**Selector valve for model hydraulic machines**

**Who needs it and why**
- Builders of radio-controlled excavators and loaders with working oil hydraulics.
- One control valve has to work two cylinders in turn. This product is a small servo-driven directional valve that hands its two oil lines to either cylinder.

**What it must do**
- Six ports, three positions: first cylinder, second cylinder, all shut. Oil passes each line both ways.
- Working pressure 20 bar, flow 0.5 litres a minute, ISO VG 32 mineral oil.
- Change from one cylinder to the other within 0.5 s.
- A shut-in cylinder of 10 mm bore may creep 10 mm a minute at most at 20 bar.
- No fitting may break under a 50 N knock.

**What it must fit**
- Space: 36 x 35 mm in plan, 70 mm high, without hoses and lead. Mass up to 70 g.
- Hose 4 mm outside, 2.5 mm bore. The two supply hoses run low along both sides; the four cylinder hoses come from above.
- A frame tongue 16 mm wide lies on the valve's mount, with four holes for M2 screws on a 12.5 x 5 mm rectangle.
- Radio receiver: 4.8 to 6 V, 3 W at work, 1 to 2 ms pulse, three pins at 2.54 mm.

**Surroundings**
- Outdoor use, damp and oily.

**Making and price**
- 1,000 a year, from a small CNC machining workshop.
- No budget for moulds or casting dies; assembly is by hand, in small lots.
- A premium hobby product: tightness comes before cost, but cost still counts.

The designer's answer:

## What the numbers ask

- 0.5 l/min through a 1.5 mm passage is 8,330 mm³/s ÷ 1.77 mm² = 4.7 m/s. The passages are short, so 1.5 mm becomes the standard bore, with its pressure loss still to be tested.
- Creep of 10 mm a minute on a 10 mm bore allows a leak of 79 mm² x 10 mm = 0.79 ml a minute.
- The worst knock is 50 N at the tip of a hose fitting.

## Design decisions

**1. A flat turning disc does the switching.** A sliding spool needs six ring ports and seven lands, each 1.5 mm wide, plus 3 mm of stroke each way: 25.5 mm. That leaves about 10 mm of the 36 mm plan for its seal and a crank. A disc uses the servo's rotation directly, and its running gap is the difference of two thicknesses, which a comparator can measure.

**2. The servo hangs in line below the valve.** I choose a 12 g micro servo with a 23 x 11.5 mm case. End to end beside an 18 mm body it makes 41 mm, over the limit. Turned across, it leaves 6.5 mm, while two rows of M2 holes 5 mm apart need 7.2 mm. In line, the unit is 60.5 mm high.

**3. Three plates make the body.** The disc could run in a pocket milled into one plate, but a pocket floor is hard to lap. A separate 3 mm spacer plate with a through chamber leaves every face that sets the gap open to lapping. The disc is 0.005 mm thinner than the spacer. Both are stainless 420: over 40 K an aluminium spacer would outgrow the disc by about 0.0016 mm, a third of the gap. Two dowels locate the plates. They are staggered so that the spacer fits only one way up, and the second stands in a slot so that the two do not fight.

**4. Two grooves feed four ports.** Each supply line rises into a quarter-circle groove under the disc, at 4.3 mm radius. Each of the disc's two holes stays over its own groove. At +45° they meet one pair of opposite ports, at -45° the other; at the centre all four are covered, with at least 0.6 mm of land. Three hose barbs stand at 4.3 mm. The fourth stands at 6.2 mm, fed by a 30° drilling, because it goes in last: at 4.3 mm a socket over its hexagon would have 0.3 mm of wall.

**5. The disc is balanced so that a small servo can turn it.** At 20 bar one groove lifts with 11.9 mm² x 2 N/mm² = 24 N. Each hole therefore also feeds a shallow pocket in the disc's top, about 10.8 mm² with the hole, which presses back with 22 N. A vent joins the stem's gland to the chamber. Allowing for pressure in the oil films, I estimate 40 N of thrust at worst, which needs 40 x 0.2 x 4.3 = 34 N·mm. With the stem's O-ring it is about 0.05 N·m. The servo gives 0.07 N·m lasting and 0.2 N·m at stall.

**6. The coupling carries torque only.** A rigid joint would force the servo's shaft into line with a stem that has 0.03 mm of clearance. An Oldham coupling forgives 0.25 mm: a brass hub on the spline, a phosphor bronze slider in its slot, and a tang on the stem in the slider's cross slot. At stall the tang's 2.5 x 1.3 mm flank sees 6 x 200 ÷ (1.3 x 2.5²) = about 150 MPa. Play is 1.3° in all, or 0.1 mm at the ports. The stem runs in 4.4 mm of reamed bore, and the plates take all oil thrust.

**7. Rings seal the joints and four screws hold them.** Inside the 14.7 mm ring seats, 20 bar parts the plates with 170 mm² x 2 = 340 N. Four M2 screws at 0.3 N·m give about 750 N each. The 0.8 mm cords lie in seats 0.62 mm deep, a 23% squeeze.

**8. Fittings are M3, with coated steel washers.** At the stud's relief (2.4 mm outside, 1.5 mm bore) the knock bends a barb with 50 x 9 ÷ 1.15 = 390 MPa, and tightening adds about 150 MPa. Brass would yield, so barbs are tempered 42CrMo4. The supply hoses run along the sides, so they get banjos. A banjo's neck sees only about 110 MPa, against a yield of at least 170 MPa in half-hard C360, so it can be brass. Its hollow bolt is 42CrMo4; its 1.4 mm bore carries the whole flow at 5.4 m/s, and its 1.3 mm cross hole has two mouths to share it.

**9. An aluminium bridge joins valve, servo and frame.** The bracket is 32 x 16 x 14.2 mm with a 4.5 mm deck. One end wall is 4 mm thick. The other is 2 mm, because a 4 mm one would cover two stack screws; a rib there takes the servo screw. The near pair of mounting holes has notches for M2 nuts. The far pair lies against the thick wall, where no nut fits, so it is tapped.

**10. The only wires are the servo's.** Its three-wire lead and 2.54 mm plug go straight to the receiver. Board and position sensor are inside the servo.

## Making, at 1,000 a year

- **Port plate, spacer plate, feed block:** stainless 420, milled from flat bar, ground and lapped; the two seats are hardened.
- **Rotor:** stainless 420, turned, milled, hardened, ground and lapped. Disc and stem are one piece. Rotors are graded in 0.001 mm steps and paired with spacers.
- **Bracket:** 6061-T6, milled, with the pilot bore and servo holes in one set-up, then black anodised.
- **Hub:** brass, turned, slotted and broached. **Slider:** phosphor bronze, milled and sawn off the bar.
- **Barbs and banjo bolts:** turned from tempered hexagon bar. **Banjos:** turned from square brass bar. All nickel plated.
- **Bought:** servo with lead, screws, dowels, O-rings, sealing washers, the lead's twist tie.

## Assembly and service

1. Fit the banjos to the loose feed block and the barbs to the loose port plate, outlying barb last. Flush and oil both.
2. Set the feed block on the bracket and add the dowels.
3. Slide the O-ring onto the greased stem and lower the rotor in.
4. Add lower ring, spacer, upper ring and port plate.
5. Tighten the four stack screws from below, before the servo hides them. Check that the rotor turns freely.
6. Centre the servo, fit hub and screw, and lay in the slider.
7. Raise the servo onto the tang and fit its two screws.
8. Set centre and end points on the transmitter, then pressure test.

A servo change takes the two ear screws and the hub's screw, and opens no oil joint. Rotor and spacer are replaced as a pair.

## Check against the brief

| Target | Verdict |
|---|---|
| Six ports, three positions | Met: two banjos and four barbs; +45°, centre and -45° |
| 20 bar | To be tested; clamping is 3,000 N against 340 N |
| 0.5 l/min | To be tested for pressure loss; 5.4 m/s in the banjo bolts' bore |
| Change within 0.5 s | Met: 90° at 500°/s is 0.18 s unloaded, about 0.24 s at a quarter of the stall torque; at 4.8 V, with speed and stall torque a fifth lower, about 0.33 s |
| Creep up to 10 mm/min | To be tested; estimate 0.13 to 0.45 ml/min at 40 °C, so 2 to 6 mm. At 60 °C the thinner oil makes it up to about 12 mm, a miss: hot running needs a closer pairing |
| 50 N knock | Barbs met by calculation: about 540 MPa in the stud, against a yield of 900 MPa. Banjo bolts, weakened by their cross holes, to be tested |
| 36 x 35 x 70 mm | Met: 32 x 31.4 x 60.5 mm |
| 70 g | Met by estimate, about 60 g; to be weighed |
| Hose, frame, plug | Met: 2.3 mm tips and 3.4 mm cones for the 2.5 mm bore; 16 mm deck, holes 12.5 x 5 mm; three sockets at 2.54 mm, 4.8 to 6 V, 1 to 2 ms |
| 3 W at work | Not shown: 0.5 A x 6 V = 3 W leaves no margin, and the current is assumed. Measure it under pressure; if it is higher, change the servo. A stall draws about twice that |
| Damp and oil | To be tested: the blackened screws, the plain steel dowels and the hub's screw rely on an oil film, and nothing seals the servo. If they fail, stainless parts and a sealed servo must replace them |
| Cost | Not costed; lapping and pairing are the dear steps |

**Weak spots still open**
- The disc seals metal on metal, so a loaded cylinder always creeps a little, and dirt can score a 0.005 mm gap. The oil needs a filter, which isn't part of this valve; the buyer must say whether the machine has one.
- The torque margin, 0.05 against 0.07 N·m, rests on an assumed friction of 0.2. Above 0.07 N·m at 20 bar, a stronger servo is needed.
- No stop limits the travel. Past about 65° the disc shuts the ports again, so the transmitter's end points matter until the bracket gets a stop.
- A sideways knock on a banjo's barb may swivel it about its bolt. If the knock test loosens that joint, the feed block must hold the eye.

design.py (build123d, millimetres) builds the pieces and their assembly, and ends with product, the parts list, where each made piece names the folder of its shop programs. Its other words: bodies: what moves as one, the first standing still; joints: a tree, each at 0 in the pose drawn; flexible: thin and springy; cables: drawn only; order: each copy with the way it comes from, and how far; show: about six seconds of the product at work; part_of: the larger machine; in_place: wound, tied or threaded where it sits; yearly: how many are made in a year; spec: the ratings, loads, sizes and flows of such a product; drives: what moves each axis; tolerances: datums, sizes and fits that matter, by piece.

FILE: design.py
"""Six-port rotary hydraulic selector valve for model machines, turned by a micro servo."""
from math import cos, radians, sin, tan

from build123d import *


# The rotor's axis is the z axis. The lead leaves toward +x, and the free deck lies toward -x.

# A 6/3 selector: the banjos take the two work lines of the model's control valve, which sets the oil's direction and rate.
# The selector hands both lines to one cylinder or the other, and shuts in the cylinder that is not chosen

# Threads and drills
M2, M2_PITCH, M2_CORE, M2_CLEAR = 2, 0.4, 1.6, 2.2
M3, M3_PITCH, M3_CORE = 3, 0.5, 2.5
DRILL_POINT = 118
EDGE = 0.2                          # broken edges
LEAD_IN = 0.3

# Servo: micro size, 12 g, bought whole. Its motor, spur gears, potentiometer and board stay undrawn
CASE_L, CASE_W, CASE_H, CASE_R = 23, 11.5, 25.4, 0.8
CASE_X = -5.5                       # middle of the case
SEAMS, SEAM = (6.7, 18.6), 0.15
EAR_SPAN, EAR_T, EAR_TOP, EAR_R = 31.6, 2.4, 22.8, 0.8
EAR_PITCH, EAR_SLOT = 28, 1.2
BOSS_D, BOSS_TOP = 11.3, 28.7
GEAR_BOSS_D, GEAR_BOSS_X = 5.6, -6
LABEL_X, LABEL_L, LABEL_W, LABEL_DEPTH = -12.8, 5.6, 8.6, 0.1           # recess for the label on the case's top
NICHE, NICHE_H = 2.3, 1.4           # corner niches for the case screws
CASE_SCREW_IN, CASE_SCREW_D, CASE_SCREW_L, CASE_SCREW_HEAD = 1.2, 1.2, 20, 2.2
EXIT_Z, EXIT_W, EXIT_H, EXIT_DEPTH, EXIT_PANEL = 5, 4, 1.8, 3, 0.3
JOURNAL_D, JOURNAL_L, JOURNAL_PLAY = 4, 3.7, 0.04
OUTPUT_GEAR_D, OUTPUT_GEAR_T = 9, 2
SPLINE_D, SPLINE_ROOT, SPLINE_TEETH, SPLINE_TOP = 4, 3.5, 20, 31.5      # micro servo spline, 20 teeth
SPLINE_PLAY, OUTPUT_TAP = 0.02, 4.5

# Valve body: three plates of one outline, located by two dowels and clamped by four M2 screws from below
BODY_L, BODY_W, BODY_R = 18, 16, 0.8
BODY_X = 1                          # middle of the outline
FEED_T, SPACER_T, PORT_T = 6, 3, 6
SCREW_PITCH = 12.5
PLATE_EDGE = 0.15                   # round the port plate's top
DOWEL_D, DOWEL_L, DOWEL_X = 2, 12, 8.2
DOWEL_YS = (-3.9, 3.3)              # staggered, so that the spacer plate goes on only one way up
DOWEL_SLIP = 2.03                   # the dowels are a push fit in the feed block, and shut in by deck and port plate
DOWEL_FLOAT = 0.15                  # each way: in spacer and port plate the second dowel stands in a slot
DOWEL_DRILL, DOWEL_REAM_DEPTH, DOWEL_DRILL_DEPTH = 1.8, 3.5, 4.2
DOWEL_MOUTH = DOWEL_D + 2 * LEAD_IN
PORT_R, FAR_PORT_R = 4.3, 6.2       # the barb at the lead's end stands further out
PASSAGE_D = 1.5
PORT_TAP, PORT_DRILL, PORT_MOUTH = 4.3, 5.1, 3.2                        # flat floors
SIDE_TAP, SIDE_DRILL = 3.8, 4.6
SLANT, SLANT_DEPTH = 30, 2.6        # drilling to the outlying barb
GROOVE_DEPTH = 1.4                  # feed grooves, a quarter circle each
TRAVEL = 45                         # each way from the closed centre
STEM_BORE, GLAND_D, GLAND_DEPTH = 3, 4.6, 1.5
VENT_L, VENT_DEPTH, VENT_ANGLE = 13, 0.3, 135                           # joins the gland to the chamber between the grooves
PILOT_D, PILOT_H, PILOT_PLAY, PILOT_BORE = 10, 1, 0.04, 7.6             # the slider stands up into the pilot
CHAMBER_D, RING_SEAT_D, RING_SEAT_DEPTH = 12.2, 14.7, 0.62              # both seats face up; 23 % squeeze, 65 % full
STEM_CORD, FACE_CORD, FACE_RING_BORE = 1, 0.8, 13

# Rotor. Each of the disc's two holes stays over the groove that its banjo feeds. At +45 degrees they meet the
# barbs on the y axis, at -45 those on the x axis, and at the centre the disc covers all four
# Discs and spacer plates are graded by thickness in steps of 0.001 and paired to an end play of 0.004 to 0.006.
# The six faces that set this play are ground and lapped. The two that the disc runs on are hardened, 5 HRC under the disc
DISC_D, END_PLAY, DISC_EDGE = 11.8, 0.005, 0.1
DISC_T = SPACER_T - END_PLAY
# Each hole also feeds a pocket in the disc's top, inside the circle of ports, which balances the groove under it
POCKET_R, POCKET_SWEEP, POCKET_DEPTH = 2, 110, 0.3
STEM_D, STEM_L, STEM_FILLET = STEM_BORE - 0.03, 8.1, 0.4

# Oldham coupling: the slider moves along the hub's slot, and the stem's tang across it in the slider's. It carries torque only,
# forgives a servo 0.25 off the axis and 0.3 high or low, and has 1.3 degrees of play in all, 2.3 at the most
SLIDE_PLAY = 0.02
HUB_SLOT, HUB_SLOT_DEPTH = 3, 2.4
SLIDER_L, SLIDER_W, SLIDER_H, SLIDER_R = 6, HUB_SLOT - SLIDE_PLAY, 3.3, 0.3
SLIDER_SLOT, SLIDER_SLOT_DEPTH = 1.6, 2
TANG_T, TANG_L = SLIDER_SLOT - SLIDE_PLAY, 2
FLANGE_D, FLANGE_T, HUB_Z = 12, 1, 29
SPANNER_D, SPANNER_R, SPANNER_ANGLE = 2, 4.3, 68
HUB_D, HUB_H, HUB_BORE, HUB_WEB = 6.4, 6.6, 4.6, 1.4
SOCKET_DEPTH = SPLINE_TOP - HUB_Z
UNDERCUT_D, UNDERCUT_W = 4.2, 0.6   # the broach runs out and sheds its chips here, so the spline seats on the socket's floor
HUB_SINK_D = 4.5                    # ISO 10642 M2

# Bracket
BRACKET_L, BRACKET_H, DECK_T = 32, 14.2, 4.5
THICK_WALL, THIN_WALL = 4, 2
RIB_W, RIB_T, RIB_R = 7, 4.2, 1.6   # takes the servo screw in the thin wall
NOTCH_W, NOTCH_DEPTH = 4.2, 2
MOUNT_CLEAR_X, MOUNT_TAP_X = -12.4, -17.4
NUT_ROOM = 0.6                      # the mounting notches run this far past their holes, and hold an ISO 4032 M2 nut
MOUNT_TAP, MOUNT_DRILL = 2.8, 3.5
EAR_TAP, EAR_DRILL, EAR_SCREW_L = 4.4, 5.4, 6

# Fittings: M3 studs, barbs for hose of 4 x 2.5
HEX_AF, HEX_H, HEX_CHAMFER = 5, 2.4, 30
NECK_D, NECK_L = 2.9, 1.5
CONE_D, WAIST_D, TIP_D = 3.4, 2.7, 2.3
REAR_CONE_L, TIP_CONE_L, CONE_LAND, WAIST_L = 1.9, 2.2, 0.2, 0.5
BARB_L = NECK_L + REAR_CONE_L + TIP_CONE_L
BARB_MOUTH = 1.8
BARB_TURNS = (10, 30, 40, 35)       # where each hexagon comes tight
STUD_L, THREAD_CHAMFER = 4, 0.35
COLLAR_L, RELIEF_L, RELIEF_D = 0.3, 0.7, 2.4                            # the collar centres the washer
WASHER_D, WASHER_SET = 5.2, 0.5     # as squeezed
WASHER_CORE, WASHER_COAT = 0.3, 0.12                                    # steel, and the rubber on each face, squeezed 17 %
WASHER_T = WASHER_CORE + 2 * WASHER_COAT
BANJO_SIDE, BANJO_NECK_L, BANJO_FACE_D, BANJO_CHAMFER = 5, 0.9, 5.6, 45
BANJO_EYE = 3.3
BOLT_HEAD_H, BOLT_HEAD_D, BOLT_CROWN_D = 1.7, 5.6, 4.6
BOLT_SLOT, BOLT_SLOT_DEPTH = 1, 0.8
BOLT_L = BANJO_SIDE + 2 * WASHER_SET + M3                               # one diameter of thread in the block
WAIST_FROM, WAIST_TO, BOLT_WAIST_D = 1.3, 4.7, 2.6                      # under the head
# The cross hole is drawn in line with the barb. It comes to lie at any angle, and the oil passes round the waist
BOLT_BORE, BOLT_CROSS_D, BOLT_BORE_DEPTH = 1.4, 1.3, 6.8
BOLT_CROSS_Z = WASHER_SET + BANJO_SIDE / 2
BOLT_PLAIN = 5.1                    # from the head to the thread's run-out

# Plug: JR pattern, three sockets at 2.54
PLUG_L, PLUG_W, PLUG_T, PLUG_PITCH = 14.5, 7.9, 2.6, 2.54
GRIP_L, GRIP_STEP = 4.8, 0.3
CAVITY, CAVITY_FROM, SOCKET_MOUTH = 1.7, 0.8, 1.2
LATCH_FROM, LATCH_WINDOW, LATCH_L, LATCH_GAP = 4.2, 1.6, 3.4, 0.25
CONTACT_L, CONTACT_BORE = 9, 0.64
WIRE_D = 1.2
TIE_ACROSS, TIE_THROUGH, TIE_R = 7, 6.6, 2.3
TIE_W, TIE_T, TIE_LAP = 2, 0.2, 1.2
TIE_ENDS = ((38, 8), (175, 4))

# Levels and patterns
FEED_Z = EAR_TOP + BRACKET_H
SPACER_Z = FEED_Z + FEED_T
PORT_Z = SPACER_Z + SPACER_T
TOP_Z = PORT_Z + PORT_T
BANJO_Z = FEED_Z + FEED_T / 2
BANJO_Y = BODY_W / 2 + WASHER_SET + BANJO_SIDE / 2
DISC_Z = SPACER_Z + END_PLAY / 2
HUB_SEAT = SOCKET_DEPTH + HUB_WEB
SLIDER_Z = HUB_Z + HUB_H - HUB_SLOT_DEPTH
WINDOW_H = BRACKET_H - DECK_T
WINDOW_FROM = CASE_X - BRACKET_L / 2 + THICK_WALL
WINDOW_TO = CASE_X + BRACKET_L / 2 - THIN_WALL
RIB_X = CASE_X + BRACKET_L / 2 - RIB_T
SCREW_Y = SCREW_PITCH / 2
SCREWS = [(i * SCREW_Y, j * SCREW_Y) for i in (-1, 1) for j in (-1, 1)]
DOWELS = [(DOWEL_X, y) for y in DOWEL_YS]
NEAR_PORTS = [(0, PORT_R), (-PORT_R, 0), (0, -PORT_R)]
PORTS = [*NEAR_PORTS, (FAR_PORT_R, 0)]
RISERS = [(0, PORT_R), (0, -PORT_R)]
DISC_HOLES = [(j * PORT_R * cos(radians(TRAVEL)), j * PORT_R * sin(radians(TRAVEL))) for j in (1, -1)]
SPANNER_HOLES = [(j * SPANNER_R * cos(radians(SPANNER_ANGLE)), j * SPANNER_R * sin(radians(SPANNER_ANGLE))) for j in (1, -1)]
EARS = [(CASE_X + i * EAR_PITCH / 2, 0) for i in (-1, 1)]
NOTCHES = [(MOUNT_CLEAR_X, SCREW_Y - NUT_ROOM), (-SCREW_Y, SCREW_Y), (SCREW_Y, SCREW_Y)]
MOUNT_CLEARS = [(MOUNT_CLEAR_X, j * SCREW_Y) for j in (-1, 1)]
MOUNT_TAPS = [(MOUNT_TAP_X, j * SCREW_Y) for j in (-1, 1)]
CASE_SCREWS = [(CASE_X + i * (CASE_L / 2 - CASE_SCREW_IN), j * (CASE_W / 2 - CASE_SCREW_IN)) for i in (-1, 1) for j in (-1, 1)]
HEX_CORNERS, HEX_FACE_D = HEX_AF / cos(radians(30)), HEX_AF - 0.1
HEX_BEVEL = (HEX_CORNERS - HEX_FACE_D) / 2 * tan(radians(HEX_CHAMFER))
BANJO_CORNERS = BANJO_SIDE / cos(radians(45))
BANJO_BEVEL = (BANJO_CORNERS - BANJO_FACE_D) / 2 * tan(radians(BANJO_CHAMFER))
BANJO_TIP = BANJO_SIDE / 2 + BANJO_NECK_L + REAR_CONE_L + TIP_CONE_L
BOLT_CROWN = (BOLT_HEAD_D - BOLT_CROWN_D) / 2

ON_BASE = (Align.CENTER, Align.CENTER, Align.MIN)
UNDER = (Align.CENTER, Align.CENTER, Align.MAX)


def point_length(d):
    """How far a drill's point reaches past its full diameter."""
    return d / 2 / tan(radians(DRILL_POINT / 2))


def turned(profile):
    """A body of revolution about z from (radius, z) corners."""
    with BuildPart() as body:
        with BuildSketch(Plane.XZ) as section:
            with BuildLine():
                Polyline(*profile, close=True)
            make_face()
        revolve(section.sketch, Axis.Z)
    return body.part


def blind_hole(d, depth, drill, drill_depth, mouth, pointed=True):
    """What a tapped or reamed blind hole takes away, downward from z = 0."""
    return turned([(0, 0), (mouth / 2, 0), (d / 2, (d - mouth) / 2), (d / 2, -depth), (drill / 2, -depth),
                   (drill / 2, -drill_depth), (0, -drill_depth - (point_length(drill) if pointed else 0))])


def countersink(d, mouth):
    """What a 90 degree chamfer takes from the mouth of a hole at z = 0."""
    return turned([(0, 0), (mouth / 2, 0), (d / 2, (d - mouth) / 2), (0, (d - mouth) / 2)])


def dowel_slot(depth):
    """What the second dowel's slot and its lead-in take away, downward from z = 0. It points at the first dowel."""
    with BuildPart() as slot:
        with BuildSketch() as mouth:
            SlotCenterToCenter(2 * DOWEL_FLOAT, DOWEL_MOUTH, rotation=90)
        extrude(mouth.sketch, (DOWEL_SLIP - DOWEL_MOUTH) / 2, taper=45)
        with BuildSketch() as flanks:
            SlotCenterToCenter(2 * DOWEL_FLOAT, DOWEL_SLIP, rotation=90)
        extrude(flanks.sketch, -depth)
    return slot.part


def barb_profile(start, neck):
    """Neck and two cones, from the shoulder at z = start to the tip."""
    rear, front = start + neck, start + neck + REAR_CONE_L
    return [(NECK_D / 2, start), (NECK_D / 2, rear), (CONE_D / 2, rear), (CONE_D / 2, rear + CONE_LAND), (WAIST_D / 2, front - WAIST_L),
            (WAIST_D / 2, front), (CONE_D / 2, front), (CONE_D / 2, front + CONE_LAND), (TIP_D / 2, front + TIP_CONE_L)]


def spline_outline(grow=0.0):
    """Corners of the servo spline's teeth."""
    pitch = 360 / SPLINE_TEETH
    tooth = [(SPLINE_ROOT, -0.4), (SPLINE_D, -0.1), (SPLINE_D, 0.1), (SPLINE_ROOT, 0.4)]
    return [((d + grow) / 2 * cos(radians((k + part) * pitch)), (d + grow) / 2 * sin(radians((k + part) * pitch)))
            for k in range(SPLINE_TEETH) for d, part in tooth]


def body_outline():
    with BuildSketch() as outline:
        with Locations((BODY_X, 0)):
            RectangleRounded(BODY_L, BODY_W, BODY_R)
    return outline.sketch


def make_feed_block():
    """Lowest plate: side ports, feed grooves, stem bearing, gland and the lower ring's groove. z = 0 is the face on the bracket."""
    side_port = blind_hole(M3, SIDE_TAP, M3_CORE, SIDE_DRILL, PORT_MOUTH)
    with BuildPart() as block:
        extrude(body_outline(), FEED_T)
        Cylinder((PILOT_D - PILOT_PLAY) / 2, PILOT_H, align=UNDER)
        chamfer(block.edges().group_by(Axis.Z)[0], LEAD_IN)
        Cylinder(PILOT_BORE / 2, PILOT_H, align=UNDER, mode=Mode.SUBTRACT)
        with Locations((0, 0, FEED_T)):
            CounterBoreHole(STEM_BORE / 2, GLAND_D / 2, GLAND_DEPTH)
            add(countersink(GLAND_D, GLAND_D + 2 * LEAD_IN), mode=Mode.SUBTRACT)
            with Locations(*SCREWS):
                Hole(M2_CLEAR / 2)
            with Locations(*DOWELS):
                CounterSinkHole(DOWEL_D / 2, DOWEL_MOUTH / 2, counter_sink_angle=90)
        with Locations((0, 0, FEED_T - GLAND_DEPTH)):
            add(countersink(STEM_BORE, STEM_BORE + 2 * DISC_EDGE), mode=Mode.SUBTRACT)
        with BuildSketch(Plane.XY.offset(FEED_T)) as grooves:
            for start in (0, 180):
                SlotArc(CenterArc((0, 0), PORT_R, start, 2 * TRAVEL, mode=Mode.PRIVATE), PASSAGE_D)
        extrude(grooves.sketch, -GROOVE_DEPTH, mode=Mode.SUBTRACT)
        with BuildSketch(Plane.XY.offset(FEED_T)) as ring_groove:
            Circle(RING_SEAT_D / 2)
            Circle(CHAMBER_D / 2, mode=Mode.SUBTRACT)
        extrude(ring_groove.sketch, -RING_SEAT_DEPTH, mode=Mode.SUBTRACT)
        with BuildSketch(Plane.XY.offset(FEED_T)) as vent:
            SlotOverall(VENT_L, PASSAGE_D, rotation=VENT_ANGLE)
        extrude(vent.sketch, -VENT_DEPTH, mode=Mode.SUBTRACT)
        with Locations(*[(x, y, FEED_T / 2) for x, y in RISERS]):
            Cylinder(PASSAGE_D / 2, FEED_T / 2, align=ON_BASE, mode=Mode.SUBTRACT)
        for side in (1, -1):
            with Locations(Plane((0, side * BODY_W / 2, FEED_T / 2), x_dir=(1, 0, 0), z_dir=(0, side, 0))):
                add(side_port, mode=Mode.SUBTRACT)
    return block.part


def make_spacer_plate():
    """Middle plate: the disc's chamber, with the upper ring's seat. Its flat underside closes the feed block's ring groove."""
    slot = dowel_slot(SPACER_T)
    with BuildPart() as plate:
        extrude(body_outline(), SPACER_T)
        with Locations((0, 0, SPACER_T)):
            CounterBoreHole(CHAMBER_D / 2, RING_SEAT_D / 2, RING_SEAT_DEPTH)
            with Locations(*SCREWS):
                Hole(M2_CLEAR / 2)
            with Locations(DOWELS[0]):
                Hole(DOWEL_SLIP / 2)
        for z, turn in ((SPACER_T, 0), (0, 180)):
            with Locations(Location((*DOWELS[0], z), (turn, 0, 0))):
                add(countersink(DOWEL_SLIP, DOWEL_MOUTH), mode=Mode.SUBTRACT)
            with Locations(Location((*DOWELS[1], z), (turn, 0, 0))):
                add(slot, mode=Mode.SUBTRACT)
        with Locations(Plane.XY.rotated((180, 0, 0))):
            add(countersink(CHAMBER_D, CHAMBER_D + 2 * DISC_EDGE), mode=Mode.SUBTRACT)
    return plate.part


def make_port_plate():
    """Top plate: four M3 ports, which open onto the disc on one circle. z = 0 is its sealing face."""
    port = blind_hole(M3, PORT_TAP, M3_CORE, PORT_DRILL, PORT_MOUTH, pointed=False)
    dowel_hole = blind_hole(DOWEL_SLIP, DOWEL_REAM_DEPTH, DOWEL_DRILL, DOWEL_DRILL_DEPTH, DOWEL_MOUTH)
    slot = dowel_slot(DOWEL_REAM_DEPTH)
    with BuildPart() as plate:
        extrude(body_outline(), PORT_T)
        chamfer(plate.edges().group_by(Axis.Z)[-1], PLATE_EDGE)
        with Locations((0, 0, PORT_T)):
            with Locations(*PORTS):
                add(port, mode=Mode.SUBTRACT)
            with Locations(*NEAR_PORTS):
                Hole(PASSAGE_D / 2)
            with Locations(*SCREWS):
                CounterSinkHole(M2 / 2, M2_CLEAR / 2, counter_sink_angle=90)
        with Locations(Location((PORT_R, 0, 0), (0, SLANT, 0))):
            Cylinder(PASSAGE_D / 2, 2 * SLANT_DEPTH, mode=Mode.SUBTRACT)
        with Locations(*[Location(dowel, (180, 0, 0)) for dowel in DOWELS]):
            add(dowel_hole, mode=Mode.SUBTRACT)
        with Locations(Location(DOWELS[1], (180, 0, 0))):
            add(slot, mode=Mode.SUBTRACT)
    return plate.part


def make_rotor():
    """Disc with two through holes and their balancing pockets, and its stem with the tang. z = 0 is the disc's underside."""
    with BuildPart() as rotor:
        Cylinder(DISC_D / 2, DISC_T, align=ON_BASE)
        chamfer(rotor.edges().filter_by(GeomType.CIRCLE), DISC_EDGE)
        Cylinder(STEM_D / 2, STEM_L, align=UNDER)
        stem_edges = rotor.edges().filter_by(GeomType.CIRCLE).group_by(SortBy.RADIUS)[0].sort_by(Axis.Z)
        fillet(stem_edges[-1], STEM_FILLET)
        chamfer(rotor.edges().sort_by(Axis.Z)[0], LEAD_IN)
        with Locations(*DISC_HOLES):
            Hole(PASSAGE_D / 2)
        with BuildSketch(Plane.XY.offset(DISC_T)) as pockets:
            for angle in (TRAVEL, TRAVEL + 180):
                SlotArc(CenterArc((0, 0), POCKET_R, angle - POCKET_SWEEP / 2, POCKET_SWEEP, mode=Mode.PRIVATE), PASSAGE_D)
            with PolarLocations((POCKET_R + PORT_R) / 2, 2, TRAVEL):
                Rectangle(PORT_R - POCKET_R, PASSAGE_D)
        extrude(pockets.sketch, -POCKET_DEPTH, mode=Mode.SUBTRACT)
        with BuildSketch(Plane.XY.offset(-STEM_L)) as flats:
            Circle(STEM_D)
            Rectangle(TANG_T, 2 * STEM_D, mode=Mode.SUBTRACT)
        extrude(flats.sketch, TANG_L, mode=Mode.SUBTRACT)
    return rotor.part


def make_slider():
    """Middle piece of the coupling. It lies along x in the hub's slot; z = 0 is its underside."""
    with BuildPart() as slider:
        with BuildSketch() as outline:
            RectangleRounded(SLIDER_L, SLIDER_W, SLIDER_R)
        extrude(outline.sketch, SLIDER_H)
        with BuildSketch(Plane.XZ) as slot:
            with Locations((0, SLIDER_H)):
                Rectangle(SLIDER_SLOT, 2 * SLIDER_SLOT_DEPTH)
                RegularPolygon(SLIDER_SLOT / 2 + LEAD_IN, 4)
        extrude(slot.sketch, SLIDER_W, both=True, mode=Mode.SUBTRACT)
    return slider.part


def make_hub():
    """Brass coupling: servo spline below, a slot for the slider above."""
    with BuildPart() as hub:
        Cylinder(FLANGE_D / 2, FLANGE_T, align=ON_BASE)
        Cylinder(HUB_D / 2, HUB_H, align=ON_BASE)
        chamfer(hub.edges().filter_by(GeomType.CIRCLE).sort_by(Axis.Z)[-1], EDGE)
        with Locations((0, 0, HUB_SEAT)):
            Cylinder(HUB_BORE / 2, HUB_H, align=ON_BASE, mode=Mode.SUBTRACT)
            CounterSinkHole(M2_CLEAR / 2, HUB_SINK_D / 2, counter_sink_angle=90)
        with BuildSketch() as teeth:
            Polygon(*spline_outline(SPLINE_PLAY), align=None)
        extrude(teeth.sketch, SOCKET_DEPTH, mode=Mode.SUBTRACT)
        with Locations((0, 0, SOCKET_DEPTH)):
            Cylinder(UNDERCUT_D / 2, UNDERCUT_W, align=UNDER, mode=Mode.SUBTRACT)
        with Locations(Plane.XY.rotated((180, 0, 0))):
            add(countersink(SPLINE_ROOT, SPLINE_ROOT + 2 * LEAD_IN), mode=Mode.SUBTRACT)
        with BuildSketch(Plane.YZ) as slot:
            with Locations((0, HUB_H)):
                Rectangle(HUB_SLOT, 2 * HUB_SLOT_DEPTH)
                RegularPolygon(HUB_SLOT / 2 + LEAD_IN, 4)
        extrude(slot.sketch, HUB_D, both=True, mode=Mode.SUBTRACT)
        with Locations(*SPANNER_HOLES):
            Hole(SPANNER_D / 2)
    return hub.part


def make_bracket():
    """Bridge between the servo's ears and the valve. z = 0 is the face on the ears."""
    ear_hole = blind_hole(M2, EAR_TAP, M2_CORE, EAR_DRILL, M2_CLEAR)
    mount_hole = blind_hole(M2, MOUNT_TAP, M2_CORE, MOUNT_DRILL, M2_CLEAR)
    with BuildPart() as bracket:
        with BuildSketch() as outline:
            with Locations((CASE_X, 0)):
                RectangleRounded(BRACKET_L, BODY_W, EDGE)
        extrude(outline.sketch, BRACKET_H)
        chamfer(bracket.edges().group_by(Axis.Z)[-1], EDGE / 2)
        with BuildSketch() as window:
            with Locations((WINDOW_FROM, 0)):
                Rectangle(WINDOW_TO - WINDOW_FROM, 2 * BODY_W, align=(Align.MIN, Align.CENTER))
            with Locations((RIB_X, 0)):
                Rectangle(RIB_T, RIB_W, align=(Align.MIN, Align.CENTER), mode=Mode.SUBTRACT)
            fillet(window.vertices().group_by(Axis.X)[-1].sort_by(Axis.Y)[1:3], RIB_R)
        extrude(window.sketch, WINDOW_H, mode=Mode.SUBTRACT)
        with BuildSketch(Plane.XY.offset(WINDOW_H)) as notches:
            with Locations(*[(x, side * (y + NOTCH_W / 2)) for x, y in NOTCHES for side in (1, -1)]):
                SlotCenterToCenter(NOTCH_W, NOTCH_W, rotation=90)
        extrude(notches.sketch, NOTCH_DEPTH, mode=Mode.SUBTRACT)
        with Locations((0, 0, BRACKET_H)):
            CounterSinkHole(PILOT_D / 2, PILOT_D / 2 + LEAD_IN, counter_sink_angle=90)
            with Locations(*SCREWS, *MOUNT_CLEARS):
                Hole(M2_CLEAR / 2, DECK_T)
            with Locations(*MOUNT_TAPS):
                add(mount_hole, mode=Mode.SUBTRACT)
        with Locations(Plane.XY.rotated((180, 0, 0))), Locations(*EARS):
            add(ear_hole, mode=Mode.SUBTRACT)
    return bracket.part


def make_hose_barb():
    """Straight fitting, M3. z = 0 is the hexagon's sealing face."""
    tip = HEX_H + BARB_L
    with BuildPart() as barb:
        add(turned([(0, -STUD_L), (M3 / 2 - THREAD_CHAMFER, -STUD_L), (M3 / 2, THREAD_CHAMFER - STUD_L),
                    (M3 / 2, -COLLAR_L - RELIEF_L), (RELIEF_D / 2, -COLLAR_L - RELIEF_L), (RELIEF_D / 2, -COLLAR_L), (M3 / 2, -COLLAR_L), (M3 / 2, 0),
                    (HEX_FACE_D / 2, 0), (HEX_CORNERS / 2, HEX_BEVEL), (HEX_CORNERS / 2, HEX_H - HEX_BEVEL), (HEX_FACE_D / 2, HEX_H),
                    *barb_profile(HEX_H, NECK_L), (0, tip)]))
        with BuildSketch() as hexagon:
            RegularPolygon(HEX_AF / 2, 6, major_radius=False)
        extrude(hexagon.sketch, tip, both=True, mode=Mode.INTERSECT)
        with Locations((0, 0, tip)):
            CounterSinkHole(PASSAGE_D / 2, BARB_MOUTH / 2, counter_sink_angle=90)
    return barb.part


def make_banjo():
    """Square eye with a barb along z. The bolt passes along y, through the origin."""
    half = BANJO_SIDE / 2
    with BuildPart() as banjo:
        add(turned([(0, -half), (BANJO_FACE_D / 2, -half), (BANJO_CORNERS / 2, BANJO_BEVEL - half), (BANJO_CORNERS / 2, half - BANJO_BEVEL),
                    (BANJO_FACE_D / 2, half), *barb_profile(half, BANJO_NECK_L), (0, BANJO_TIP)]))
        Box(BANJO_SIDE, BANJO_SIDE, 4 * BANJO_TIP, mode=Mode.INTERSECT)
        with Locations((0, 0, BANJO_TIP)):
            CounterSinkHole(PASSAGE_D / 2, BARB_MOUTH / 2, BANJO_TIP, counter_sink_angle=90)
        with Locations(Plane.XZ):
            Hole(BANJO_EYE / 2)
    return banjo.part


def make_banjo_bolt():
    """Hollow M3 bolt with a waist and a slotted hexagon head. z = 0 is under the head."""
    step = (M3 - BOLT_WAIST_D) / 2
    with BuildPart() as bolt:
        add(turned([(0, -BOLT_L), (M3 / 2 - THREAD_CHAMFER, -BOLT_L), (M3 / 2, THREAD_CHAMFER - BOLT_L),
                    (M3 / 2, -WAIST_TO - step), (BOLT_WAIST_D / 2, -WAIST_TO), (BOLT_WAIST_D / 2, -WAIST_FROM), (M3 / 2, step - WAIST_FROM),
                    (M3 / 2, 0), (BOLT_HEAD_D / 2, 0), (BOLT_HEAD_D / 2, BOLT_HEAD_H - BOLT_CROWN), (BOLT_CROWN_D / 2, BOLT_HEAD_H), (0, BOLT_HEAD_H)]))
        with BuildSketch() as hexagon:
            RegularPolygon(HEX_AF / 2, 6, major_radius=False)
        extrude(hexagon.sketch, BOLT_L, both=True, mode=Mode.INTERSECT)
        bore_end = BOLT_BORE_DEPTH - BOLT_L
        add(turned([(0, -BOLT_L), (BOLT_BORE / 2, -BOLT_L), (BOLT_BORE / 2, bore_end), (0, bore_end + point_length(BOLT_BORE))]), mode=Mode.SUBTRACT)
        with Locations(Plane.XZ.shift_origin((0, 0, -BOLT_CROSS_Z))):
            Hole(BOLT_CROSS_D / 2)
        with Locations((0, 0, BOLT_HEAD_H)):
            Box(BOLT_SLOT, 2 * HEX_AF, BOLT_SLOT_DEPTH, align=UNDER, mode=Mode.SUBTRACT)
    return bolt.part


def make_servo_case():
    """The bought servo's three-part case, with its ears, gear bosses and lead exit."""
    end = CASE_X + CASE_L / 2
    with BuildPart() as case:
        with BuildSketch() as plan:
            with Locations((CASE_X, 0)):
                RectangleRounded(CASE_L, CASE_W, CASE_R)
        extrude(plan.sketch, CASE_H)
        fillet(case.edges().group_by(Axis.Z)[0] + case.edges().group_by(Axis.Z)[-1], EDGE)
        with BuildSketch(Plane.XY.offset(CASE_H)) as label:
            with Locations((LABEL_X, 0)):
                RectangleRounded(LABEL_L, LABEL_W, LEAD_IN)
        extrude(label.sketch, -LABEL_DEPTH, mode=Mode.SUBTRACT)
        with BuildSketch(*[Plane.XY.offset(z) for z in SEAMS]) as seams:
            with Locations((CASE_X, 0)):
                Rectangle(2 * CASE_L, 2 * CASE_W)
                RectangleRounded(CASE_L - 2 * SEAM, CASE_W - 2 * SEAM, CASE_R - SEAM, mode=Mode.SUBTRACT)
        extrude(seams.sketch, SEAM / 2, both=True, mode=Mode.SUBTRACT)
        with BuildSketch(Plane.XY.offset(EAR_TOP)) as ears:
            with Locations((CASE_X, 0)):
                RectangleRounded(EAR_SPAN, CASE_W, EAR_R)
            with Locations(*EARS):
                Circle(M2_CLEAR / 2, mode=Mode.SUBTRACT)
            with Locations(*[(CASE_X + i * EAR_SPAN / 2, 0) for i in (-1, 1)]):
                Rectangle(EAR_SPAN - EAR_PITCH, EAR_SLOT, mode=Mode.SUBTRACT)
        extrude(ears.sketch, -EAR_T)
        with BuildSketch(Plane.XY.offset(CASE_H)) as bosses:
            Circle(BOSS_D / 2)
            SlotCenterPoint((GEAR_BOSS_X / 2, 0), (GEAR_BOSS_X, 0), GEAR_BOSS_D)
        extrude(bosses.sketch, BOSS_TOP - CASE_H)
        fillet(case.edges().group_by(Axis.Z)[-1], LEAD_IN)
        with Locations((0, 0, BOSS_TOP)):
            Hole((JOURNAL_D + JOURNAL_PLAY) / 2, JOURNAL_L)
        with Locations((0, 0, BOSS_TOP - JOURNAL_L + JOURNAL_PLAY)):
            Cylinder(OUTPUT_GEAR_D / 2 + EDGE, OUTPUT_GEAR_T + 2 * JOURNAL_PLAY, align=UNDER, mode=Mode.SUBTRACT)
        with BuildSketch() as niches:
            with Locations((CASE_X, 0)), GridLocations(CASE_L, CASE_W, 2, 2):
                RectangleRounded(2 * NICHE, 2 * NICHE, CASE_R)
        extrude(niches.sketch, NICHE_H, mode=Mode.SUBTRACT)
        with Locations(*CASE_SCREWS):
            Cylinder(CASE_SCREW_D / 2, NICHE_H + CASE_SCREW_L, align=ON_BASE, mode=Mode.SUBTRACT)
        with Locations((end, 0, 0)):
            Box(2 * EXIT_PANEL, EXIT_W, SEAMS[0], align=ON_BASE, mode=Mode.SUBTRACT)
        with Locations((end, 0, EXIT_Z)):
            Box(2 * EXIT_DEPTH, EXIT_W, EXIT_H, mode=Mode.SUBTRACT)
    return case.part


def make_servo_output():
    """The bought servo's output gear and splined shaft. z = 0 is the top of the spline."""
    shoulder = BOSS_TOP - SPLINE_TOP
    with BuildPart() as output:
        with BuildSketch() as teeth:
            Polygon(*spline_outline(), align=None)
        extrude(teeth.sketch, shoulder)
        with Locations((0, 0, shoulder)):
            Cylinder(JOURNAL_D / 2, JOURNAL_L, align=UNDER)
        with Locations((0, 0, shoulder - JOURNAL_L)):
            Cylinder(OUTPUT_GEAR_D / 2, OUTPUT_GEAR_T, align=UNDER)
        Hole(M2 / 2, OUTPUT_TAP)
    return output.part


def make_servo_case_screw():
    head_h = NICHE_H - EDGE / 2
    with BuildPart() as screw:
        Cylinder(CASE_SCREW_HEAD / 2, head_h, align=ON_BASE)
        fillet(screw.edges().sort_by(Axis.Z)[-1], head_h / 2)
        Cylinder(CASE_SCREW_D / 2, CASE_SCREW_L, align=UNDER)
        with Locations((0, 0, head_h)):
            for angle in (0, 90):
                Box(CASE_SCREW_D, LEAD_IN, head_h / 2, rotation=(0, 0, angle), align=UNDER, mode=Mode.SUBTRACT)
    return screw.part


def make_plug_housing():
    """Sockets at x = 0, wires at the far end, latch windows toward -z."""
    ahead = (Align.MIN, Align.CENTER, Align.CENTER)
    with BuildPart() as plug:
        Box(PLUG_L, PLUG_W, PLUG_T, align=ahead)
        chamfer(plug.edges().filter_by(Axis.X).group_by(Axis.Z)[-1], 2 * EDGE)
        with Locations((PLUG_L - GRIP_L, 0, 0)):
            Box(GRIP_L, PLUG_W + 2 * GRIP_STEP, PLUG_T, align=ahead)
        with GridLocations(0, PLUG_PITCH, 1, 3):
            Box(PLUG_L, SOCKET_MOUTH, SOCKET_MOUTH, align=ahead, mode=Mode.SUBTRACT)
            with Locations((CAVITY_FROM, 0, 0)):
                Box(PLUG_L, CAVITY, CAVITY, align=ahead, mode=Mode.SUBTRACT)
        with BuildSketch() as latches:
            with GridLocations(0, PLUG_PITCH, 1, 3):
                with Locations((LATCH_FROM, 0)):
                    Rectangle(LATCH_WINDOW + LATCH_L, CAVITY, align=ahead[:2])
                with Locations((LATCH_FROM + LATCH_WINDOW, 0)):
                    Rectangle(LATCH_L, CAVITY - 2 * LATCH_GAP, align=ahead[:2], mode=Mode.SUBTRACT)
        extrude(latches.sketch, -PLUG_T, mode=Mode.SUBTRACT)
    return plug.part


def make_plug_contact():
    """Crimp socket for a 0.64 square pin; its lance stands in the housing's window."""
    ahead = (Align.MIN, Align.CENTER, Align.CENTER)
    with BuildPart() as contact:
        Box(CONTACT_L, CAVITY, CAVITY, align=ahead)
        with Locations((LATCH_FROM - CAVITY_FROM + EDGE, 0, -CAVITY / 2)):
            Box(LATCH_WINDOW - EDGE, SOCKET_MOUTH, 2 * LEAD_IN, align=ahead)
        Box(2 * CONTACT_L / 3, CONTACT_BORE, CONTACT_BORE, align=ahead, mode=Mode.SUBTRACT)
    return contact.part


def make_twist_tie():
    """Foil tie, two turns round the hank, which runs along z. Its ends stand out behind."""
    with BuildPart() as tie:
        for turn in (0, 1):
            over = turn * TIE_T / 2
            with BuildSketch(Plane.XY.offset((turn - 0.5) * TIE_LAP)) as band:
                RectangleRounded(TIE_ACROSS + 2 * (TIE_T + over), TIE_THROUGH + 2 * (TIE_T + over), TIE_R + TIE_T + over)
                RectangleRounded(TIE_ACROSS + 2 * over, TIE_THROUGH + 2 * over, TIE_R + over, mode=Mode.SUBTRACT)
            extrude(band.sketch, TIE_W / 2, both=True)
        with BuildSketch(Plane.XZ.offset(-TIE_THROUGH / 2 - TIE_T)) as ends:
            for angle, length in TIE_ENDS:
                Rectangle(length, TIE_W, rotation=angle, align=(Align.MIN, Align.CENTER))
        extrude(ends.sketch, -TIE_T)
    return tie.part


def make_sealing_washer():
    with BuildPart() as washer:
        Cylinder(WASHER_D / 2, WASHER_T)
        Hole(M3 / 2)
    return washer.part


def make_o_ring(bore, cord):
    with BuildPart() as ring:
        Torus((bore + cord) / 2, cord / 2)
    return ring.part


def make_dowel():
    with BuildPart() as dowel:
        Cylinder(DOWEL_D / 2, DOWEL_L, align=ON_BASE)
        chamfer(dowel.edges().filter_by(GeomType.CIRCLE), EDGE)
    return dowel.part


def make_stack_screw(length=16, head_d=3.8, head_h=2, key=1.5):
    with BuildPart() as screw:
        Cylinder(head_d / 2, head_h, align=ON_BASE)
        Cylinder(M2 / 2, length, align=UNDER)
        ends = screw.edges().filter_by(GeomType.CIRCLE).sort_by(Axis.Z)
        chamfer([ends[0], ends[-1]], EDGE)
        with BuildSketch(Plane.XY.offset(head_h)) as socket:
            RegularPolygon(key / 2, 6, major_radius=False)
        extrude(socket.sketch, -1.1, mode=Mode.SUBTRACT)
    return screw.part


def make_servo_screw(head_d=4, head_h=0.6):
    with BuildPart() as screw:
        Cylinder(head_d / 2, head_h, align=ON_BASE)
        fillet(screw.edges().sort_by(Axis.Z)[-1], head_h / 2)
        Cylinder(M2 / 2, EAR_SCREW_L, align=UNDER)
        chamfer(screw.edges().sort_by(Axis.Z)[0], EDGE)
        with Locations((0, 0, head_h)):
            for angle in (0, 90):
                Box(M2, 0.5, 0.5, rotation=(0, 0, angle), align=UNDER, mode=Mode.SUBTRACT)
    return screw.part


def make_hub_screw(length=4, key=1.3):
    with BuildPart() as screw:
        add(turned([(0, 0), (HUB_SINK_D / 2, 0), (M2 / 2, (M2 - HUB_SINK_D) / 2), (M2 / 2, EDGE - length), (M2 / 2 - EDGE, -length), (0, -length)]))
        with BuildSketch() as socket:
            RegularPolygon(key / 2, 6, major_radius=False)
        extrude(socket.sketch, -0.9, mode=Mode.SUBTRACT)
    return screw.part


# The lead's hank: places of the middle wire, each with the way from the orange wire to the brown one.
HANK = [
    ((8.7, -1.1, 4.9), (-0.5, -0.8, -0.4)), ((11.6, -3.9, 3), (-0.5, -0.3, -0.8)), ((15.9, -5.5, 2.1), (-0.2, 0.3, -0.9)),
    ((20, -4.1, 1.8), (-0.2, 0.5, -0.9)), ((23.9, -0.9, 3.4), (0.1, 0.5, -0.9)), ((26.9, 2.8, 6.7), (0.4, 0.5, -0.8)),
    ((30.1, 5.9, 12.5), (0.3, 0.5, -0.8)), ((30.8, 16, 15.4), (-0.1, 0.5, -0.9)), ((33.9, 23, 20.4), (-0.2, 0.6, -0.8)),
    ((36.3, 28.1, 23.2), (0.1, 0.7, -0.7)), ((39.7, 28, 25.4), (0.6, 0.4, -0.7)), ((41.8, 24.6, 26.3), (0.6, 0.2, -0.8)),
    ((40.8, 19.7, 24.3), (0.5, 0.3, -0.8)), ((37.8, 12.1, 18.8), (0.5, 0.4, -0.8)), ((33.7, 4.2, 11.8), (0.4, 0.4, -0.9)),
    ((35.2, -3, 10.7), (0.1, 0.5, -0.9)), ((35.8, -6.8, 7.1), (-0.3, 0.5, -0.8)), ((39, -12, 4.6), (-0.4, 0.5, -0.8)),
    ((39.5, -14.9, 2.3), (-0.4, 0.6, -0.7)), ((37.8, -16.9, 1.6), (-0.3, 0.6, -0.8)), ((35, -17.3, 2.2), (-0.3, 0.5, -0.8)),
    ((32.4, -14.8, 4.6), (-0.3, 0.4, -0.8)), ((31.2, -10, 7.1), (-0.1, 0.4, -0.9)), ((31.3, -2.8, 9.5), (0.1, 0.4, -0.9)),
    ((32.4, 4.8, 12.5), (0.3, 0.4, -0.9)), ((34.6, 13.7, 16.9), (0.2, 0.4, -0.9)), ((35.6, 24.3, 19.8), (0, 0.5, -0.9)),
    ((38.9, 27.8, 21.9), (-0.3, 0.7, -0.6)), ((42.1, 28.3, 20.4), (-0.3, 0.8, -0.5)), ((42.9, 26.2, 16.8), (-0.2, 0.7, -0.7)),
    ((40.4, 20.3, 13.9), (-0.2, 0.5, -0.9)), ((36.5, 15.2, 12.2), (-0.1, 0.3, -1)), ((33, 10.3, 11.7), (0.1, 0, -1)),
    ((31.2, 5.1, 12.4), (0.1, 0, -1)),
]
PLUG = Plane((19.5, -12.3, 14.6), x_dir=(0.52, 0.82, -0.24), z_dir=Vector(0.52, 0.82, -0.24).cross(Vector(-0.5, 0.07, -0.86)))
TIE = Plane((31.7, 5.1, 11.5), x_dir=(0.59, 0.29, -0.76), z_dir=Vector(0.59, 0.29, -0.76).cross(Vector(-0.79, 0.41, -0.45)))


def wire(lane):
    """Stations of one wire of the flat lead, from the servo to its contact: -1 orange, 0 red, 1 brown."""
    exit_x = CASE_X + CASE_L / 2
    start = [Vector(x, -lane * WIRE_D, EXIT_Z) for x in (exit_x - EXIT_DEPTH, exit_x - EXIT_PANEL)]
    end = [PLUG.from_local_coords((x, lane * PLUG_PITCH, 0)) for x in (PLUG_L, CAVITY_FROM + CONTACT_L)]
    points = [*start, *(Vector(at) + Vector(across).normalized() * lane * WIRE_D for at, across in HANK), *end]
    ways = [(b - at).normalized() + (at - a).normalized() for a, at, b in zip(points[1:], points[2:-2], points[3:])]
    ways = [Vector(1, 0, 0)] * 2 + ways + [-PLUG.x_dir] * 2
    return [["frame", list(at), list(way.normalized())] for at, way in zip(points, ways)]


def side_place(side, y, turn=0):
    """On the banjo bolt's axis, with z pointing out of the valve on that side."""
    return Location((0, side * y, BANJO_Z), (-side * 90, 0, turn))

if __name__ == "__main__":
    barb, banjo, bolt, washer = make_hose_barb(), make_banjo(), make_banjo_bolt(), make_sealing_washer()
    face_ring, dowel, contact = make_o_ring(FACE_RING_BORE, FACE_CORD), make_dowel(), make_plug_contact()
    stack_screw, servo_screw, case_screw = make_stack_screw(), make_servo_screw(), make_servo_case_screw()
    washer_y = (BANJO_SIDE + WASHER_SET) / 2
    assembly = Compound(children=[
        Location((0, 0, EAR_TOP)) * make_bracket(),  # Bracket-1
        Location((0, 0, FEED_Z)) * make_feed_block(),  # Feed block-1
        Location((0, 0, SPACER_Z)) * make_spacer_plate(),  # Spacer plate-1
        Location((0, 0, PORT_Z)) * make_port_plate(),  # Port plate-1
        Location((0, 0, DISC_Z)) * make_rotor(),  # Rotor-1
        Location((0, 0, SLIDER_Z)) * make_slider(),  # Coupling slider-1
        Location((0, 0, HUB_Z)) * make_hub(),  # Hub-1
        Location((0, 0, HUB_Z + HUB_SEAT)) * make_hub_screw(),  # Hub screw-1
        Location((0, 0, SPACER_Z - GLAND_DEPTH + STEM_CORD / 2)) * make_o_ring(STEM_BORE, STEM_CORD),  # Stem O-ring-1
        *[Location((0, 0, z - RING_SEAT_DEPTH / 2)) * face_ring for z in (SPACER_Z, PORT_Z)],  # Face O-ring
        *[Location((x, y, FEED_Z)) * dowel for x, y in DOWELS],  # Dowel
        *[Location((x, y, EAR_TOP + WINDOW_H + NOTCH_DEPTH), (180, 0, 0)) * stack_screw for x, y in SCREWS],  # Stack screw
        *[Location((x, y, TOP_Z + WASHER_SET / 2)) * washer for x, y in PORTS],  # Sealing washer
        *[side_place(side, BANJO_Y + j * washer_y) * washer for side in (-1, 1) for j in (-1, 1)],  # Sealing washer
        *[Location((x, y, TOP_Z + WASHER_SET), (0, 0, turn)) * barb for (x, y), turn in zip(PORTS, BARB_TURNS)],  # Hose barb
        *[Location((0, side * BANJO_Y, BANJO_Z), (0, -90, 0)) * banjo for side in (-1, 1)],  # Banjo
        *[side_place(side, BANJO_Y + BANJO_SIDE / 2 + WASHER_SET, 90) * bolt for side in (-1, 1)],  # Banjo bolt
        Location((0, 0, 0)) * make_servo_case(),  # Servo case-1
        Location((0, 0, SPLINE_TOP)) * make_servo_output(),  # Servo output-1
        *[Location((x, y, NICHE_H), (180, 0, 0)) * case_screw for x, y in CASE_SCREWS],  # Servo case screw
        *[Location((x, y, EAR_TOP - EAR_T), (180, 0, 0)) * servo_screw for x, y in EARS],  # Servo screw
        Location(PLUG) * make_plug_housing(),  # Plug housing-1
        *[Location(PLUG) * Location((CAVITY_FROM, lane * PLUG_PITCH, 0)) * contact for lane in (-1, 0, 1)],  # Plug contact
        Location(TIE) * make_twist_tie(),  # Twist tie-1
    ])


def copies(name, count, first=1):
    return [f"{name}-{k}" for k in range(first, first + count)]


def thread(male, d, pitch, start, end):
    return {"male": male, "d": d, "pitch": pitch, "from": list(start), "to": list(end)}


def flows(angle, rear_port, front_port):
    """One cylinder's two lines, from the banjos to a pair of opposite barbs. The oil passes each of them either way."""
    rear, front = ([EDGE - BANJO_TIP, side * BANJO_Y, BANJO_Z] for side in (1, -1))
    first, second = ([*port, TOP_Z + WASHER_SET + HEX_H + BARB_L - EDGE] for port in (rear_port, front_port))
    return [{"of": "hydraulic oil", "bar": WORKING_BAR, "in": start, "out": end, "open": {"valve": angle}, "shut": {"valve": 0}, "bore": BOLT_CROSS_D}
            for start, end in ((rear, first), (second, front), (front, second), (first, rear))]


def lapped(at):
    """A face that sets the disc's end play. Its place is the band that is graded; its form is checked with an optical flat."""
    return {"at": at, "place": 0.003, "flatness": 0.0006, "parallelism": 0.001, "ra": 0.1}


def dowel_holes(z):
    return [{"at": [*dowel, z], "size": [0, 0.025], "position": 0.05} for dowel in DOWELS]


def flanks(at, band):
    """Both flanks of a slot or tongue of the coupling. Their distance sets the backlash; the coupling forgives their place."""
    return [{"at": [side * at[0], side * at[1], at[2]], "place": 0.02, "width": [-band, band], "ra": 0.8} for side in (1, -1)]


WORKING_BAR, RATED_NM, STALL_NM, KNOCK_N = 20, 0.07, 0.2, 50
SERVO = "micro servo 12 g, metal gears, potentiometer, 4.8 to 6 V, 1 A and 0.2 N m at stall, with lead"
LEAD_PLUG = "JR servo plug, 3 sockets at 2.54, 6 V 3 A, crimped to the lead"
PAIRING = f"graded by comparator in steps of 0.001; each disc is {END_PLAY} +-0.001 thinner than its spacer plate, and both are one spare"
UP, DOWN = [0, 0, 1], [0, 0, -1]
SEAT_FLOOR_R, SEAT_LAND_R = (CHAMBER_D + RING_SEAT_D) / 4, (RING_SEAT_D + BODY_W) / 4
DISC_LAND_R = (PORT_R + PASSAGE_D / 2 + DISC_D / 2) / 2

product = {
    "name": "Servo-driven rotary hydraulic directional valve, 6/3 selector",
    "yearly": 1000,
    "part_of": "radio-controlled hydraulic model machine",
    "pieces": {
        "Bracket": {"folder": "bracket", "material": "aluminium 6061-T6", "finish": "black anodised",
                    "threads": [*(thread(False, M2, M2_PITCH, (x, y, 0), (x, y, EAR_TAP)) for x, y in EARS),
                                *(thread(False, M2, M2_PITCH, (x, y, BRACKET_H), (x, y, BRACKET_H - MOUNT_TAP)) for x, y in MOUNT_TAPS)]},
        "Feed block": {"folder": "feed_block", "material": "stainless steel 420", "finish": "steel",
                       "threads": [thread(False, M3, M3_PITCH, (0, s * BODY_W / 2, FEED_T / 2), (0, s * (BODY_W / 2 - SIDE_TAP), FEED_T / 2)) for s in (-1, 1)]},
        "Spacer plate": {"folder": "spacer_plate", "material": "stainless steel 420", "finish": "steel"},
        "Port plate": {"folder": "port_plate", "material": "stainless steel 420", "finish": "steel",
                       "threads": [*(thread(False, M3, M3_PITCH, (x, y, PORT_T), (x, y, PORT_T - PORT_TAP)) for x, y in PORTS),
                                   *(thread(False, M2, M2_PITCH, (x, y, 0), (x, y, PORT_T)) for x, y in SCREWS)]},
        "Rotor": {"folder": "rotor", "material": "stainless steel 420", "finish": "steel"},
        "Hub": {"folder": "hub", "material": "brass C360", "finish": "brass"},
        "Coupling slider": {"folder": "coupling_slider", "material": "phosphor bronze", "finish": "bronze"},
        "Hose barb": {"folder": "hose_barb", "material": "alloy steel 42CrMo4", "finish": "nickel",
                      "threads": [thread(True, M3, M3_PITCH, (0, 0, -STUD_L), (0, 0, -COLLAR_L - RELIEF_L))]},
        "Banjo": {"folder": "banjo", "material": "brass C360", "finish": "nickel"},
        "Banjo bolt": {"folder": "banjo_bolt", "material": "alloy steel 42CrMo4", "finish": "nickel",
                       "threads": [thread(True, M3, M3_PITCH, (0, 0, -BOLT_L), (0, 0, -BOLT_PLAIN))]},
        "Servo case": {"bought": SERVO, "finish": "black plastic", "grams": 10.2},
        "Servo output": {"bought": SERVO, "finish": "steel", "material": "stainless steel 303", "grams": 0.8,
                         "threads": [thread(False, M2, M2_PITCH, (0, 0, 0), (0, 0, -OUTPUT_TAP))]},
        "Servo case screw": {"bought": SERVO, "finish": "nickel", "grams": 0.15},
        "Plug housing": {"bought": LEAD_PLUG, "finish": "black plastic", "grams": 0.25},
        "Plug contact": {"bought": LEAD_PLUG, "finish": "tin", "material": "phosphor bronze", "grams": 0.05},
        "Twist tie": {"bought": "foil twist tie", "finish": "gold", "flexible": True, "grams": 0.05},
        "Stack screw": {"bought": "ISO4762 M2x16", "finish": "blackened steel"},
        "Servo screw": {"bought": "wafer-head screw M2 x 6, head 4 x 0.6, cross recess, nylon locking patch", "finish": "blackened steel",
                        "grams": 0.17, "threads": [thread(True, M2, M2_PITCH, (0, 0, 0), (0, 0, -EAR_SCREW_L))]},
        "Hub screw": {"bought": "ISO10642 M2x4"},
        "Dowel": {"bought": "ISO2338 2x12"},
        "Stem O-ring": {"bought": "ORING 3x1", "material": "rubber NBR"},
        "Face O-ring": {"bought": "ORING 13x0.8", "material": "rubber NBR"},
        "Sealing washer": {"bought": "M3 fitting gasket 3 x 5.2, stainless steel core coated with NBR", "material": "stainless steel 304",
                           "finish": "black rubber", "grams": 0.04},
    },
    "bodies": {"frame": ["Bracket-1"], "rotor": ["Servo output-1", "Hub-1", "Hub screw-1", "Coupling slider-1", "Rotor-1"]},
    # The transmitter sets centre and range. The servo could go 90 degrees each way; past 65 the disc shuts the barbs again.
    "joints": [{"name": "valve", "type": "hinge", "on": "frame", "moves": "rotor", "at": [0, 0, SPACER_Z], "axis": UP, "range": [-TRAVEL, TRAVEL]}],
    "drives": [{"joint": "valve", "by": ["Servo case-1", "Servo output-1"], "rated": RATED_NM, "peak": STALL_NM, "speed": 500, "brake": False}],
    # One rail: 4.8 to 6 V from the model's receiver, 0.5 A at work and 1 A at stall, on the red and brown wires.
    # The orange wire brings the 1 to 2 ms command pulse. All three run from the plug to the servo's own board,
    # whose H-bridge drives the motor and which reads the output's potentiometer. There is no brake, fan or stop button.
    "cables": [{"d": WIRE_D, "finish": finish, "through": wire(lane)}
               for lane, finish in ((-1, "#ffa01e plastic"), (0, "#e0261e plastic"), (1, "#5a2630 plastic"))],
    "order": [
        {"put": ["Bracket-1"]},
        # All six fittings go into the loose plates, at 0.25 N m and with no sealant: their washers seal.
        # Both plates are then flushed through and oiled, before they meet the disc.
        {"group": "feed", "steps": [
            {"put": ["Feed block-1"]},
            *(step for k, side in ((1, -1), (2, 1)) for step in (
                {"group": f"banjo {k}", "steps": [
                    {"put": [f"Banjo bolt-{k}"]},
                    *({"put": [piece], "from": [0, -side, 0], "travel": 12}
                      for piece in (f"Sealing washer-{2 * k + 4}", f"Banjo-{k}", f"Sealing washer-{2 * k + 3}"))]},
                {"put": [f"@banjo {k}"], "from": [0, side, 0], "travel": 12}))]},
        # The barbs go in from the deck's end, so that an open spanner swings 55 degrees on three; a deep socket fits the last.
        {"group": "ports", "steps": [
            {"put": ["Port plate-1"]},
            {"put": copies("Sealing washer", 4), "from": UP, "travel": 10},
            *({"put": [f"Hose barb-{k}"], "from": UP, "travel": 15} for k in (2, 1, 3, 4))]},
        {"put": ["@feed"], "from": UP, "travel": 15},
        {"put": copies("Dowel", 2), "from": UP, "travel": 15},
        {"group": "rotor", "steps": [  # the ring slides onto the greased stem unsqueezed, and enters its gland with it
            {"put": ["Rotor-1"]},
            {"put": ["Stem O-ring-1"], "from": DOWN, "travel": 12}]},
        {"put": ["@rotor"], "from": UP, "travel": 20},
        # Each face ring lies in its seat, in view, before the next plate covers it.
        *({"put": [piece], "from": UP, "travel": 10} for piece in ("Face O-ring-1", "Spacer plate-1", "Face O-ring-2", "@ports")),
        {"put": copies("Stack screw", 4), "from": DOWN, "travel": 30},  # crosswise to 0.3 N m; with no pressure the rotor then turns under 0.015 N m
        {"group": "servo", "steps": [
            {"put": ["Servo case-1", "Servo output-1", *copies("Servo case screw", 4), "Plug housing-1", *copies("Plug contact", 3)]},
            {"put": ["Hub-1"], "from": UP, "travel": 10},
            {"put": ["Hub screw-1"], "from": UP, "travel": 12},  # on thread lock, with the servo centred
            {"put": ["Coupling slider-1"], "from": UP, "travel": 10}]},  # greased
        {"put": ["@servo"], "from": DOWN, "travel": 20},  # with the tang turned across the bracket, as the slider's slot lies
        {"put": copies("Servo screw", 2), "from": DOWN, "travel": 25},
        {"put": ["Twist tie-1"], "in_place": "tied"},
    ],
    "tolerances": {
        "Feed block": {"general": "ISO 2768-fH", "datums": [[0, -DISC_LAND_R, FEED_T], [0, 0, FEED_T / 2], [*DOWELS[0], FEED_T / 2]],
                       "features": [lapped([0, DISC_LAND_R, FEED_T]), *dowel_holes(FEED_T / 2),
                                    {"at": [0, SEAT_FLOOR_R, FEED_T - RING_SEAT_DEPTH], "place": 0.02, "ra": 0.8},
                                    {"at": [0, 0, FEED_T / 2], "d": STEM_BORE, "size": [0, 0.02], "ra": 0.8},
                                    {"at": [(PILOT_D - PILOT_PLAY) / 2, 0, -EDGE], "size": "h9", "position": 0.05}]},
        "Spacer plate": {"general": "ISO 2768-fH", "datums": [[0, -SEAT_LAND_R, 0], [0, 0, SPACER_T / 2], [*DOWELS[0], SPACER_T / 2]],
                         "paired": PAIRING,
                         "features": [*(lapped([0, SEAT_LAND_R, z]) for z in (0, SPACER_T)), *dowel_holes(SPACER_T / 2),
                                      {"at": [0, SEAT_FLOOR_R, SPACER_T - RING_SEAT_DEPTH], "place": 0.02, "ra": 0.8}]},
        "Port plate": {"general": "ISO 2768-fH", "datums": [[0, -DISC_LAND_R, 0], [*DOWELS[0], DOWEL_REAM_DEPTH / 2]],
                       "features": [lapped([0, DISC_LAND_R, 0]), *dowel_holes(DOWEL_REAM_DEPTH / 2)]},
        "Rotor": {"general": "ISO 2768-fH", "datums": [[0, -DISC_LAND_R, 0], [STEM_D / 2, 0, -STEM_L / 2]],
                  "paired": PAIRING,
                  "features": [*(lapped([0, DISC_LAND_R, z]) for z in (0, DISC_T)),
                               {"at": [STEM_D / 2, 0, -STEM_L / 2], "size": "h6", "position": 0.01, "ra": 0.4},
                               *flanks([TANG_T / 2, 0, TANG_L / 2 - STEM_L], 0.004)]},
        "Coupling slider": {"general": "ISO 2768-fH", "datums": [[0, 0, 0]],
                            "features": [*flanks([SLIDER_SLOT / 2, 0, SLIDER_H - 1], 0.009), *flanks([0, SLIDER_W / 2, 1], 0.009)]},
        "Hub": {"general": "ISO 2768-fH", "datums": [[0, SPLINE_ROOT / 2, SOCKET_DEPTH], [0, HUB_D / 2, HUB_H / 2]],
                "features": flanks([HUB_BORE / 2, HUB_SLOT / 2, HUB_H - 1], 0.009)},
        "Bracket": {"general": "ISO 2768-fH", "datums": [[MOUNT_CLEAR_X, 0, BRACKET_H], [0, 0, BRACKET_H - 1], [*EARS[0], 1]],
                    "features": [{"at": [0, 0, BRACKET_H - 1], "size": "H7"}]},
    },
    "show": [{"move": {"valve": TRAVEL}, "seconds": 1.5}, {"move": {"valve": 0}, "seconds": 1},
             {"move": {"valve": -TRAVEL}, "seconds": 1.5}, {"move": {"valve": TRAVEL}, "seconds": 1.5}, {"move": {"valve": 0}, "seconds": 1}],
    "spec": {
        "grams": 60,
        "volts": 6, "watts": 3,
        # The disc seals metal on metal: a shut barb passes 0.13 to 0.45 ml a minute of ISO VG 32 oil at 20 bar
        "flows": [*flows(TRAVEL, PORTS[0], PORTS[2]), *flows(-TRAVEL, PORTS[3], PORTS[1])],
        "loads": [{"joint": "valve", "newton_metres": STALL_NM}, {"in": "Spacer plate-1", "bar": WORKING_BAR},
                  {"on": "Hose barb-4", "newtons": KNOCK_N, "way": [1, 0, 0], "at": [*PORTS[3], TOP_Z + WASHER_SET + HEX_H + BARB_L - EDGE]},
                  {"on": "Banjo bolt-1", "newtons": KNOCK_N, "way": DOWN, "at": [0, -BANJO_Y - BANJO_SIDE / 2 - BOLT_HEAD_H, BANJO_Z]}],
    },
}
